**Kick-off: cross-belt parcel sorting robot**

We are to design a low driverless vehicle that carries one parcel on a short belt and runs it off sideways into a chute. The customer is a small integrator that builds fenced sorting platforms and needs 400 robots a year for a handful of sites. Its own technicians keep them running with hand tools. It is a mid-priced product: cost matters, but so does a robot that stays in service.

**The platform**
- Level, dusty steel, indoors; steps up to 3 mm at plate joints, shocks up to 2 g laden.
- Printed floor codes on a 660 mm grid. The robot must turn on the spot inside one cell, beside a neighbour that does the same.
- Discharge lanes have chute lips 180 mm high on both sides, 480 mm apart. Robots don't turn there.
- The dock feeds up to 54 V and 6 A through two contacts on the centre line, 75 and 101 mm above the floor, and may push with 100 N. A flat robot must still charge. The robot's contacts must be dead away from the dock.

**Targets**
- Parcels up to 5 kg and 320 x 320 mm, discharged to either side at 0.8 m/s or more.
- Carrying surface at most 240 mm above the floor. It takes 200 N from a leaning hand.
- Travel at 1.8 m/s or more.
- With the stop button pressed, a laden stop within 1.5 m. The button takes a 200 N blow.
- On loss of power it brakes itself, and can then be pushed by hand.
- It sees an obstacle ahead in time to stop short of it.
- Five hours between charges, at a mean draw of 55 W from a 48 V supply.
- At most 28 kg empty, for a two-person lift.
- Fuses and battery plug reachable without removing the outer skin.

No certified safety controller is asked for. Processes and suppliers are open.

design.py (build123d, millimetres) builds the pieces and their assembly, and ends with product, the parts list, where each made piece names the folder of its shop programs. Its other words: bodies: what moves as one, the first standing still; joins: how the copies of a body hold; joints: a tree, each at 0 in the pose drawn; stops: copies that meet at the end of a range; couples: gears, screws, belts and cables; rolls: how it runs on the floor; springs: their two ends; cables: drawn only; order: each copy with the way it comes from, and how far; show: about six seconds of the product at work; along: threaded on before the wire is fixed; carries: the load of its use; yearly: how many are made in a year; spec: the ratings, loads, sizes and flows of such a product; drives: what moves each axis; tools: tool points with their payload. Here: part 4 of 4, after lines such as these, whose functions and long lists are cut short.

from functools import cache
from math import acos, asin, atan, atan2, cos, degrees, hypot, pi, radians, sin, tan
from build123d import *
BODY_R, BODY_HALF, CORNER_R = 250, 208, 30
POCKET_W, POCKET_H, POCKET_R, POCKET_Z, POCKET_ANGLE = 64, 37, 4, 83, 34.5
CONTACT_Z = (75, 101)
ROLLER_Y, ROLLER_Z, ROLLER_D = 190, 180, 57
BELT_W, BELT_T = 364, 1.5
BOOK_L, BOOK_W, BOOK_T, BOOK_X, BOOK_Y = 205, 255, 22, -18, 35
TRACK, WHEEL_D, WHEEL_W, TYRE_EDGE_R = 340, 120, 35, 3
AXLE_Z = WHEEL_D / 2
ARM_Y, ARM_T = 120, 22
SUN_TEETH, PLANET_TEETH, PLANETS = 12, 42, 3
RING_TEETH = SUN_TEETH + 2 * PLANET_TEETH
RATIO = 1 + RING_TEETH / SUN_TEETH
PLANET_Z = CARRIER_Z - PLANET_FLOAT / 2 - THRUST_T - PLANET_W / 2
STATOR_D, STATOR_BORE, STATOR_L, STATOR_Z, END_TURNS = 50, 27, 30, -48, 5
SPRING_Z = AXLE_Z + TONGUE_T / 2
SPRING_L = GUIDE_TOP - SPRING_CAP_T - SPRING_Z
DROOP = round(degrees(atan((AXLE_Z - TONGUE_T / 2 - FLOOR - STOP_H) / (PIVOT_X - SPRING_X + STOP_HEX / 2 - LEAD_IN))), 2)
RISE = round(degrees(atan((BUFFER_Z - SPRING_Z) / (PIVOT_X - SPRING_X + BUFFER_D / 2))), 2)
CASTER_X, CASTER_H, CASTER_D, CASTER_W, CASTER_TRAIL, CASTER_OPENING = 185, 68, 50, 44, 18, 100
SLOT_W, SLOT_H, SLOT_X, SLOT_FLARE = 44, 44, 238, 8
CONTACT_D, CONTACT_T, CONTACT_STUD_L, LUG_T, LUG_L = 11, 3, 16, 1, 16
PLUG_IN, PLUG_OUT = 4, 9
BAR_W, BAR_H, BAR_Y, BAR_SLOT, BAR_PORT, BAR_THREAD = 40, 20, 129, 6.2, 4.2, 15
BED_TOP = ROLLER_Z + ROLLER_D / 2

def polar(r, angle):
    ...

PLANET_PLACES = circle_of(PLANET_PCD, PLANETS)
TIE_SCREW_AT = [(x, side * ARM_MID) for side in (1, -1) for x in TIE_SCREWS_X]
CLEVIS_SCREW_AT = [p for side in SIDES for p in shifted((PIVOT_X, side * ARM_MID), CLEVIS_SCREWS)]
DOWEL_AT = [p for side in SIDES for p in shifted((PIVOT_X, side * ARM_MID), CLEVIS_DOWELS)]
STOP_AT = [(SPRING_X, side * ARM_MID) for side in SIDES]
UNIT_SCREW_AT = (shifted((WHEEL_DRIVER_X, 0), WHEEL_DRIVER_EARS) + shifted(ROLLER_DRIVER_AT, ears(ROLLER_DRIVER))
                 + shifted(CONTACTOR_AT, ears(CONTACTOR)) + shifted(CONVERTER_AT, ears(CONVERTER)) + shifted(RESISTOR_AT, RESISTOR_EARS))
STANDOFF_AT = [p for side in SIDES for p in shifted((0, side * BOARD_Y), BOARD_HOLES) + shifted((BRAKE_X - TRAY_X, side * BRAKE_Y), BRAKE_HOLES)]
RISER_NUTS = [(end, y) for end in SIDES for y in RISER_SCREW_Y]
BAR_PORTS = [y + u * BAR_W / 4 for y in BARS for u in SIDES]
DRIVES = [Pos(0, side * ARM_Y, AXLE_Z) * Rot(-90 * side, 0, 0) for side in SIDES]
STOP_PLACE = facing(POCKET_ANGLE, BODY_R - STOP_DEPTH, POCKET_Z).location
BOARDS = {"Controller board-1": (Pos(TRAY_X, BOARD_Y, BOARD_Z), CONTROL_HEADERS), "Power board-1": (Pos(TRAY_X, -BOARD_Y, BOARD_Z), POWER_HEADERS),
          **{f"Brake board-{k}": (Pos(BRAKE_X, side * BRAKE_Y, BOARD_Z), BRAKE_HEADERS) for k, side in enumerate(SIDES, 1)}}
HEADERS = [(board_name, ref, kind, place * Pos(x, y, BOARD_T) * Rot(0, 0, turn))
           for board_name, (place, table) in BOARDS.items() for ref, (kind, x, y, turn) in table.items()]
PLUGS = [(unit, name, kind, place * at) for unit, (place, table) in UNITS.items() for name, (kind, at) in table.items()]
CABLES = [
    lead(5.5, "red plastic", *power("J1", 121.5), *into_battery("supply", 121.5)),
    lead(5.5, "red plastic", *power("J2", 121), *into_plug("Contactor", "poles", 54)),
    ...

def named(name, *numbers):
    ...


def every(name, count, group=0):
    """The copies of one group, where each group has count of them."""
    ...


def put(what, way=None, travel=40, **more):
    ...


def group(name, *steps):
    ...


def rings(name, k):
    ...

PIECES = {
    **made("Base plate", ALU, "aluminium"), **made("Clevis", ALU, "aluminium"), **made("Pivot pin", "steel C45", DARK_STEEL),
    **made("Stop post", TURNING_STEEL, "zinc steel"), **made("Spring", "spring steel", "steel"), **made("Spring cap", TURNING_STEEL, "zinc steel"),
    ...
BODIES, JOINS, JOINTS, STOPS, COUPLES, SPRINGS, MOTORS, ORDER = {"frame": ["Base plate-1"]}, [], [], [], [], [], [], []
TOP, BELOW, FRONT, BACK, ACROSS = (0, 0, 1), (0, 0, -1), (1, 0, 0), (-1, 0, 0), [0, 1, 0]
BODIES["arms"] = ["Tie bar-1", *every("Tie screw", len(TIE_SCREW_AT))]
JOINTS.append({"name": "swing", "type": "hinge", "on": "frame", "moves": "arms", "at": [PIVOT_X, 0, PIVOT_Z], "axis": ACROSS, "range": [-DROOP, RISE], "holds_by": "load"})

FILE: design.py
for k, (name, side, arm) in enumerate((("left", 1, "Swing arm-1"), ("right", -1, "Right swing arm-1"))):
    def one(piece):
        return f"{piece}-{k + 1}"

    out, inward, axle = (0, side, 0), (0, -side, 0), [0, side * TRACK / 2, AXLE_Z]
    first, second = 2 * k + 1, 2 * k + 2
    planets, bushes, pins, spacers = (every(piece, PLANETS, k) for piece in ("Planet gear", "Planet bush", "Planet pin", "Carrier spacer"))
    BODIES["arms"] += [arm, *map(one, ("Ring gear", "Motor housing", "Motor stator", "Motor winding", "End shield", "Encoder board", "Encoder socket",
                                       "Encoder cap", "Bearing nose", "Lip seal", "Ring pin", "Wave washer", "Motor lead bush", "Encoder lead bush", "Gear grease")),
                       *(c for piece in ("Pivot bush", "Motor bearing outer", "Wheel bearing outer", "Encoder screw", "Cap screw") for c in every(piece, 2, k)),
                       *every("Shield screw", 4, k), *every("Drive screw", 4, k)]
    BODIES[f"{name} wheel"] = [*map(one, ("Carrier shaft", "Carrier ring", "Sleeve", "Seal collar", "Wheel key", "Wheel hub", "Tyre", "Wheel washer", "Wheel screw")),
                               *pins, *spacers, *every("Wheel bearing inner", 2, k)]
    BODIES[f"{name} rotor"] = [*map(one, ("Motor shaft", "Motor rotor", "Encoder magnet")), *every("Motor bearing inner", 2, k)]
    JOINS += [[one("Ring gear"), arm, "press"], [one("Motor stator"), one("Motor housing"), "glue"], [one("Motor rotor"), one("Motor shaft"), "press"],
              [one("Encoder magnet"), one("Motor shaft"), "glue"], [one("Encoder socket"), one("Encoder board"), "solder"], [one("Lip seal"), one("Bearing nose"), "press"],
              [one("Tyre"), one("Wheel hub"), "overmould"], [one("Buffer"), one("Guide screw"), "press"], [one("Pivot clip"), one("Pivot pin"), "snap"],
              [one("Motor lead bush"), one("Motor housing"), "press"], [one("Encoder lead bush"), one("Encoder cap"), "press"],
              [one("Wheel screw"), one("Carrier shaft"), "glue"], [one("Guide screw"), one("Stop post"), "glue"], [one("Ring pin"), arm, "press"],
              *([bush, planet, "press"] for bush, planet in zip(bushes, planets)), *([c, one("Carrier shaft"), "press"] for c in spacers),
              *([c, host, "press"] for piece, host in (("Pivot bush", arm), ("Motor bearing inner", one("Motor shaft")), ("Wheel bearing inner", one("Carrier shaft")),
                                                       ("Clevis dowel", "Base plate-1")) for c in every(piece, 2, k)),
              *([pin, one(host), "press"] for pin in pins for host in ("Carrier shaft", "Carrier ring"))]
    JOINTS += [{"name": f"{name} wheel", "type": "hinge", "on": "arms", "moves": f"{name} wheel", "at": axle, "axis": ACROSS},
               {"name": f"{name} rotor", "type": "hinge", "on": "arms", "moves": f"{name} rotor", "at": [0, side * (ARM_Y + STATOR_Z), AXLE_Z], "axis": ACROSS}]
    for j, (planet, bush, (x, y)) in enumerate(zip(planets, bushes, PLANET_PLACES), 1):
        BODIES[f"{name} planet {j}"] = [planet, bush]
        ORDER.append(group(f"{name} planet {j}", put(planet), put(bush, out, 20)))
        JOINTS.append({"name": f"{name} planet {j}", "type": "hinge", "on": f"{name} wheel", "moves": f"{name} planet {j}",
                       "at": list((DRIVES[k] * Pos(x, y, PLANET_Z)).position), "axis": ACROSS})
        COUPLES.append({"follows": f"{name} planet {j}", "drive": f"{name} wheel", "ratio": -RING_TEETH / PLANET_TEETH, "between": [planet, one("Ring gear")], "planet": True})
    COUPLES.append({"follows": f"{name} rotor", "drive": f"{name} wheel", "ratio": RATIO, "between": [one("Motor shaft"), planets[0]], "planet": True})
    STOPS += [{"joint": "swing", "at": -DROOP, "between": [arm, one("Stop post")]}, {"joint": "swing", "at": RISE, "between": [arm, one("Buffer")]}]
    SPRINGS.append({"copy": one("Spring"), "from": ["arms", [*STOP_AT[k], SPRING_Z]], "to": ["frame", [*STOP_AT[k], SPRING_Z + SPRING_L]]})
    MOTORS.append({"joint": f"{name} wheel", "by": [one("Motor stator"), one("Motor rotor")], "rated": 2.6, "peak": 7, "speed": 2000, "brake": False})
    ORDER += [
        group(f"{name} rotor", put(one("Motor shaft")), put(one("Motor rotor"), inward, 55), put(rings("Motor", first), out), put(rings("Motor", second), inward)),
        group(f"{name} encoder", put(one("Encoder board")), put(one("Encoder socket"), inward)),
        group(f"{name} motor", put(one("Motor housing")), put([one("Motor stator"), one("Motor winding")], inward, 60), put(one("Motor lead bush"), FRONT, 20),
              put(f"@{name} rotor", inward, 90), put(one("Encoder magnet"), inward), put(one("Wave washer"), inward), put(one("End shield"), inward),
              put(every("Shield screw", 4, k), inward), put(f"@{name} encoder", inward), put(every("Encoder screw", 2, k), inward), put(one("Encoder cap"), inward),
              put(every("Cap screw", 2, k), inward), put(one("Encoder lead bush"), FRONT, 20)),
        group(f"{name} carrier", put(one("Carrier shaft")), put(rings("Wheel", first), out, 50), put(pins, inward), put(spacers, inward),
              *(put(f"@{name} planet {j + 1}", inward) for j in range(PLANETS)), put(one("Carrier ring"), inward)),
        group(f"{name} output", put(one("Bearing nose")), put(f"@{name} carrier", inward, 60), put(one("Sleeve"), out), put(rings("Wheel", second), out),
              put(one("Lip seal"), out), put(one("Seal collar"), out)),
        group(f"{name} wheel", put(one("Wheel hub")), put(one("Tyre"), in_place="poured")),  # the polyurethane is cast round the hub
        # The grease is worked into teeth and bushes before the motor closes the case; the wheel screw is tightened to 8 N m
        group(f"{name} drive", put(arm), put(one("Ring pin"), inward), put(one("Ring gear"), out), put(f"Pivot bush-{first}", inward), put(f"Pivot bush-{second}", out),
              put(f"@{name} output", out), put(one("Gear grease"), inward), put(f"@{name} motor", inward), put(every("Drive screw", 4, k), out, 50),
              put(one("Wheel key"), FRONT, 20), put(f"@{name} wheel", out, 50), put(one("Wheel washer"), out), put(one("Wheel screw"), out),
              put(one("Clevis"), TOP), put(one("Pivot pin"), out, 60), put(one("Pivot clip"), FRONT, 20)),
        group(f"{name} guide", put(one("Guide screw")), put(one("Spring cap"), BELOW, 80), put(one("Buffer"), BELOW, 80)),
    ]

# The two casters
for k, (name, end) in enumerate((("front", 1), ("rear", -1)), 1):
    BODIES[f"{name} fork"], BODIES[f"{name} caster"] = [f"Caster fork-{k}"], [f"Caster wheels-{k}"]
    JOINTS += [{"name": f"{name} swivel", "type": "hinge", "on": "frame", "moves": f"{name} fork", "at": [end * CASTER_X, 0, CASTER_H - 5], "axis": list(TOP)},
               {"name": f"{name} caster", "type": "hinge", "on": f"{name} fork", "moves": f"{name} caster", "at": [end * CASTER_X - CASTER_TRAIL, 0, CASTER_D / 2], "axis": ACROSS}]
    ORDER.append(group(f"{name} caster", put(f"Caster bridge-{k}"), put([f"Caster {part}-{k}" for part in ("plate", "fork", "wheels")], BELOW, 70),
                       put(every("Caster screw", 4, k - 1), BELOW)))

# The cross-belt. From snug, each take-up screw gets one turn, which stretches the belt by 0.15 per cent and puts 440 N on each bearing; then its nut locks it.
for k, (name, side) in enumerate((("Roller", 1), ("Idler", -1))):
    BODIES[name.lower()] = [f"{name} tube-1", *every("Roller cap", 2, k), *every("Roller bearing outer", 2, k)]
    JOINTS.append({"name": name.lower(), "type": "hinge", "on": "frame", "moves": name.lower(), "at": [0, side * ROLLER_Y, ROLLER_Z], "axis": list(FRONT)})
    for j, end, way in ((2 * k + 1, "front", BACK), (2 * k + 2, "rear", FRONT)):
        JOINS += [[f"Roller cap-{j}", f"{name} tube-1", "press"], [f"Roller bearing outer-{j}", f"Roller cap-{j}", "press"]]
        ORDER.append(group(f"{name.lower()} {end} end", put(f"Roller cap-{j}"), put(rings("Roller", j), way)))
BODIES["roller"].append("Magnet ring-1")
BODIES["load"] = ["Book-1"]
JOINTS.append({"name": "load", "type": "slide", "on": "frame", "moves": "load", "at": [BOOK_X, BOOK_Y, BED_TOP + BELT_T], "axis": ACROSS, "range": [-260, 190], "loose": True})
COUPLES.append({"follows": "idler", "drive": "roller", "between": ["Idler tube-1", "Roller tube-1"], "belt": "Belt-1"})
MOTORS.append({"joint": "roller", "by": ["Roller stator-1", "Magnet ring-1"], "rated": 0.9, "peak": 2.2, "speed": 1920, "brake": False})


def numbered(items):
    """Gives each (piece, host) its copy's name."""
    return [(f"{piece}-{[p for p, _ in items[:k + 1]].count(piece)}", host) for k, (piece, host) in enumerate(items)]


HEADER_COPIES = numbered([(f"{kind} connector", board_name) for board_name, _, kind, _ in HEADERS])
PLUG_COPIES = numbered([(f"{kind.capitalize()} plug", unit) for unit, _, kind, _ in PLUGS])
# Screws that clamp metal to metal go in with medium-strength threadlocker.
JOINS += [
    ["Magnet ring-1", "Roller tube-1", "glue"], ["Roller stator-1", "Roller spindle-1", "glue"], ["Stator pin-1", "Roller spindle-1", "press"],
    *([c, f"Side plate-{k + 1}", "press"] for k in range(2) for c in every("Deck dowel", 2, k)), ["Service plug-1", "Riser-1", "snap"],
    *([c, host, "solder"] for c, host in HEADER_COPIES), *([c, f"{host}-1", "press"] for c, host in PLUG_COPIES),
    *([c, "Board tray-1", "press"] for c in every("Standoff", len(STANDOFF_AT))), *([c, "Riser-1", "press"] for c in every("Clinch nut", len(RISER_NUTS))),
    *([c, "Shell-1", "glue"] for c in [*every("Lens", 4), "Stop pocket-1", "Button pocket-1"]), ["Deck socket-1", "Shell-1", "snap"],
    ["Deck plug-1", "Deck socket-1", "press"],
    *([f"LED strip-{k}", f"Rim-{(k + 1) // 2}", "glue"] for k in range(1, 5)),
    *([c, "Battery strap-1", "glue"] for c in [*every("Cable saddle", 2), *every("Battery pad", 2)]),
]


def out_of(angle):
    return (*polar(1, angle), 0)


LEFT, RIGHT = (0, 1, 0), (0, -1, 0)
ORDER += [
    group("reader", put("Code reader-1"), put("Reader bracket-1", TOP), put(every("Reader screw", 4), TOP), put(PLUG_COPIES[-1][0], LEFT)),
    group("strap", put("Battery strap-1"), put(every("Battery pad", 2), BELOW, 100), put("Cable saddle-1", LEFT), put("Cable saddle-2", RIGHT)),
    group("charging port", put("Charging block-1"), put(every("Charging contact", 2), BACK), put(every("Contact nut", 2, 0), FRONT),
          put(every("Ring terminal", 2), FRONT), put(every("Contact nut", 2, 1), FRONT)),
    *(group(f"port screw {k}", put(f"Charging block screw-{k}"), put(f"Charging block washer-{k}", BELOW)) for k in (1, 2)),  # bought with the washer captive
    group("tray", put("Board tray-1"), put(every("Standoff", len(STANDOFF_AT)), BELOW)),
    *(group(name.lower(), put(name), put([c for c, host in HEADER_COPIES if host == name], TOP)) for name in BOARDS),
    *(group(f"rim {k}", put(f"Rim-{k}"), put(every("LED strip", 2, k - 1), TOP)) for k in (1, 2)),
    group("stop pocket", put("Stop pocket-1"), put(["Stop switch-1", "Stop mushroom-1"], out_of(POCKET_ANGLE), 70), put("Stop nut-1", out_of(180 + POCKET_ANGLE))),
    group("button pocket", put("Button pocket-1"), put(["Power button-1", "Reset button-1"], out_of(-POCKET_ANGLE), 50), put(every("Button nut", 2), out_of(180 - POCKET_ANGLE))),
    group("shell", put("Shell-1"), put(every("Lens", 4), BELOW), put("@stop pocket", out_of(POCKET_ANGLE), 70),
          put("@button pocket", out_of(-POCKET_ANGLE), 50), put("Deck socket-1", TOP, 20)),
    group("riser", put("Riser-1"), put(every("Clinch nut", 2, 0), BACK, 20), put(every("Clinch nut", 2, 1), FRONT, 20)),
    group("roller core", put("Roller spindle-1"), put("Stator pin-1", TOP, 20), put("Stator key-1", RIGHT, 20),
          put(["Roller stator-1", "Roller winding-1", "Hall sensor ring-1"], FRONT, 200)),
    # A rod through the rear bearing and the spindle's bore guides the stator past the magnets
    group("roller", put("Roller tube-1"), put("Magnet ring-1", FRONT, 180), put("@roller rear end", BACK, 50), put("@roller core", FRONT, 390),
          put("@roller front end", FRONT, 50)),
    group("idler", put("Idler tube-1"), put("@idler rear end", BACK, 50), put("Idler axle-1", FRONT, 400), put("@idler front end", FRONT, 50)),
    *(group(f"side plate {k + 1}", put(f"Side plate-{k + 1}"), put(every("Deck dowel", 2, k), way, 20)) for k, way in enumerate((BACK, FRONT))),
    *(group(f"crossbar {k}", put(f"Crossbar-{k}"), *(put(c, FRONT, 330) for c in every("Slot nut", 3, k - 1))) for k in (1, 2)),
    group("deck", put("@side plate 1"), put("@crossbar 1", BACK), put("@crossbar 2", BACK), put("Crossbar-3", BACK), put(every("Crossbar screw", len(BAR_PORTS), 0), FRONT),
          put("Slider bed-1", TOP), put(every("Bed screw", 3, 0), LEFT), put(every("Bed screw", 3, 1), RIGHT),
          put("@roller", BACK), put("Lead clamp-1", BACK), put("Clamp screw-1", BACK), put("@idler", BACK), put("Belt-1", BACK, 390),
          put("@side plate 2", BACK), put(every("Crossbar screw", len(BAR_PORTS), 1), BACK), put("Lock nut-1", FRONT, 20), put("Lock nut-2", BACK, 20),
          put(every("Take-up screw", 2), RIGHT)),

    put("Base plate-1"), put(every("Clevis dowel", len(DOWEL_AT)), TOP),
    put([*every("Stop post", 2), *every("Deck post", 4), *every("Shell post", 4)], TOP), put([*every("Post screw", 6), *every("Base screw", 4)], BELOW),
    put("@left drive", TOP, 120), put("@right drive", TOP, 120), put(every("Clevis screw", len(CLEVIS_SCREW_AT)), TOP, 50),
    put(every("Spring", 2), TOP), put("@left guide", TOP, 80), put("@right guide", TOP, 80),
    put("@front caster", TOP, 80), put("@rear caster", TOP, 80), put(every("Bridge screw", 8), TOP),
    put(["Wheel driver-1", "Roller driver-1", "Contactor-1", "Converter-1", "Braking resistor-1"], TOP, 100), put(every("Unit screw", len(UNIT_SCREW_AT)), TOP),
    put(every("Reader pillar", 4), TOP), put("@reader", TOP, 100), put(every("Bracket screw", 4), TOP),
    put("Battery tray-1", TOP, 100), put("Battery-1", TOP, 110), put("@strap", TOP, 110), put(every("Strap screw", 4), TOP),
    *(put(c, [round(v, 3) for v in Plane(plug[3]).z_dir], PLUG_IN + 4) for (c, _), plug in zip(PLUG_COPIES[:-1], PLUGS)),
    put("Tie bar-1", TOP), put(every("Tie screw", len(TIE_SCREW_AT)), TOP),

    put(every("Pillar", 4, 0), TOP), put("@tray", TOP), put(every("Tray screw", 4), TOP),
    *(put(f"@{name.lower()}", TOP) for name in BOARDS), put(every("Board screw", len(STANDOFF_AT)), TOP),
    put("Sonar bracket-1", TOP), put(every("Sonar bracket screw", 2), TOP), put(every("Sonar", 2), FRONT, 50), put(every("Sonar nut", 2), BACK, 32),
    put("@charging port", TOP, 80), put("@port screw 1", TOP), put("@port screw 2", TOP),
    put("@rim 1", FRONT, 260), put("@rim 2", BACK, 260), put(every("Rim foot screw", 4), TOP),
    put(every("Rim block", 4), TOP), put(every("Block screw", 4), TOP), put(named("Rim screw", 1, 2), LEFT), put(named("Rim screw", 3, 4), RIGHT),
    put(every("Pillar", 4, 1), TOP),
    put("@shell", TOP, 120), put(every("Shell screw", 4), TOP), put("@riser", TOP), put(every("Riser screw", 4), TOP), put("Service plug-1", TOP, 20),
    put("@deck", TOP), put(every("Deck screw", 2, 0), FRONT), put(every("Deck screw", 2, 1), BACK), put("Deck plug-1", TOP, 20),
    put("Deck cover-1", FRONT), put("Deck cover-2", BACK), put(every("Cover screw", 2, 0), FRONT), put(every("Cover screw", 2, 1), BACK), put("Book-1", TOP),
]

product = {
    "name": "Cross-belt parcel sorting robot",
    "yearly": 400,
    "pieces": PIECES,
    "bodies": BODIES,
    "joins": JOINS,
    "joints": JOINTS,
    "stops": STOPS,
    "couples": COUPLES,
    "springs": SPRINGS,
    "drives": MOTORS,
    "tools": [{"on": "Slider bed-1", "at": [0, 0, BED_TOP + BELT_T], "payload_kg": 5}],  # the parcel lies on the belt, which the bed carries
    "carries": [{"on": ["Slider bed-1"], "newtons": 50}],
    "rolls": {"along": list(FRONT), "wheels": [["left wheel", "Tyre-1"], ["right wheel", "Tyre-2"], ["front caster", "Caster wheels-1"], ["rear caster", "Caster wheels-2"]]},
    # Rails
    #   48 V, 17 A for under a second, 15 A fuse: battery -> power board J1 -> contactor (J2) -> wheel driver (J3, 13 A peak) and roller driver (J4, 3 A peak)
    #   48 V, 1 A, 2 A fuse: power button (J9) -> converter (J6), and the precharge of the drivers
    #   24 V, 1.5 A: converter (J6) -> the power button's lamp (J9), link (J8) -> controller: code reader (J4), sonars (J6, J7), the drivers' logic (J2, J3),
    #     LED strips, stop relays, and the coils of contactor and brake boards
    #   5 V, 0.5 A and 3.3 V, 0.4 A: made on the controller; each driver feeds its own encoders or Hall sensors with 5 V, from its logic supply
    #   54 V, 6 A, 10 A fuse: charging contacts -> power board J5 -> ideal diode -> battery. It charges a flat or switched-off robot too,
    #     and the battery never feeds the contacts.
    # Loads and inputs
    #   Wheel motors, 7.5 A peak each: wheel driver, orange cables by way of the brake boards; their encoder boards: wheel driver, SPI, grey cables
    #   Roller motor and Hall sensors, 3 A peak: roller driver, black cables through the deck's socket and the spindle
    #   Drivers: CAN, enable and logic supply from the controller (J2, J3), violet cables; code reader and battery management: RS-485 (J4, J5)
    #   Stop button (controller J8, a yellow pair for each contact): each contact holds a stop relay of its own on the power board; they close again only
    #     when the reset button (power board J10, the only three-way XH plug) is pressed and let go. If either drops, or the processor lets its run relay go, the drivers lose their enable
    #     and ramp both wheels down together, in 1.05 s and 1.1 m from full speed. After 1.7 s the contactor (power board J11) and the brake boards drop too.
    #   Braking resistor (power board J15, white cable), 3.8 A: the chopper holds the drivers' rail under 58 V when the battery can't take the energy
    #   The processor reads both contacts, the enable, and the volts of battery, dock and drivers, so that it finds a stuck enable or a welded contactor
    #   LED strips: controller J9, J10 and power board J7, J12. The floor is level: there is no holding brake. There is no fan.
    "cables": CABLES,
    "order": ORDER,
    "show": [{"move": {"roll": 660}, "seconds": 2}, {"move": {"roller": 480, "load": -250}, "seconds": 1.2},
             {"move": {"roller": 0, "load": 0}, "seconds": 1.2}, {"move": {"roll": 0}, "seconds": 2}],
    "spec": {"size": [2 * BODY_R, 2 * ROLLER_Y + ROLLER_D + 2 * BELT_T, None], "grams": 22900, "volts": 48, "watts": 55, "run_hours": 5,
             "loads": [{"on": "Slider bed-1", "newtons": 200, "way": list(BELOW), "at": [0, BAR_Y / 2, BED_TOP]},
                       {"on": "Stop switch-1", "newtons": 200, "way": list(out_of(180 + POCKET_ANGLE)), "at": list(STOP_PLACE.position)},
                       {"on": "Charging contact-2", "newtons": 100, "way": list(FRONT), "at": [-SLOT_X - CONTACT_T, 0, CONTACT_Z[1]]},
                       *({"joint": drive["joint"], "newton_metres": drive["peak"]} for drive in MOTORS[1:])]},
}
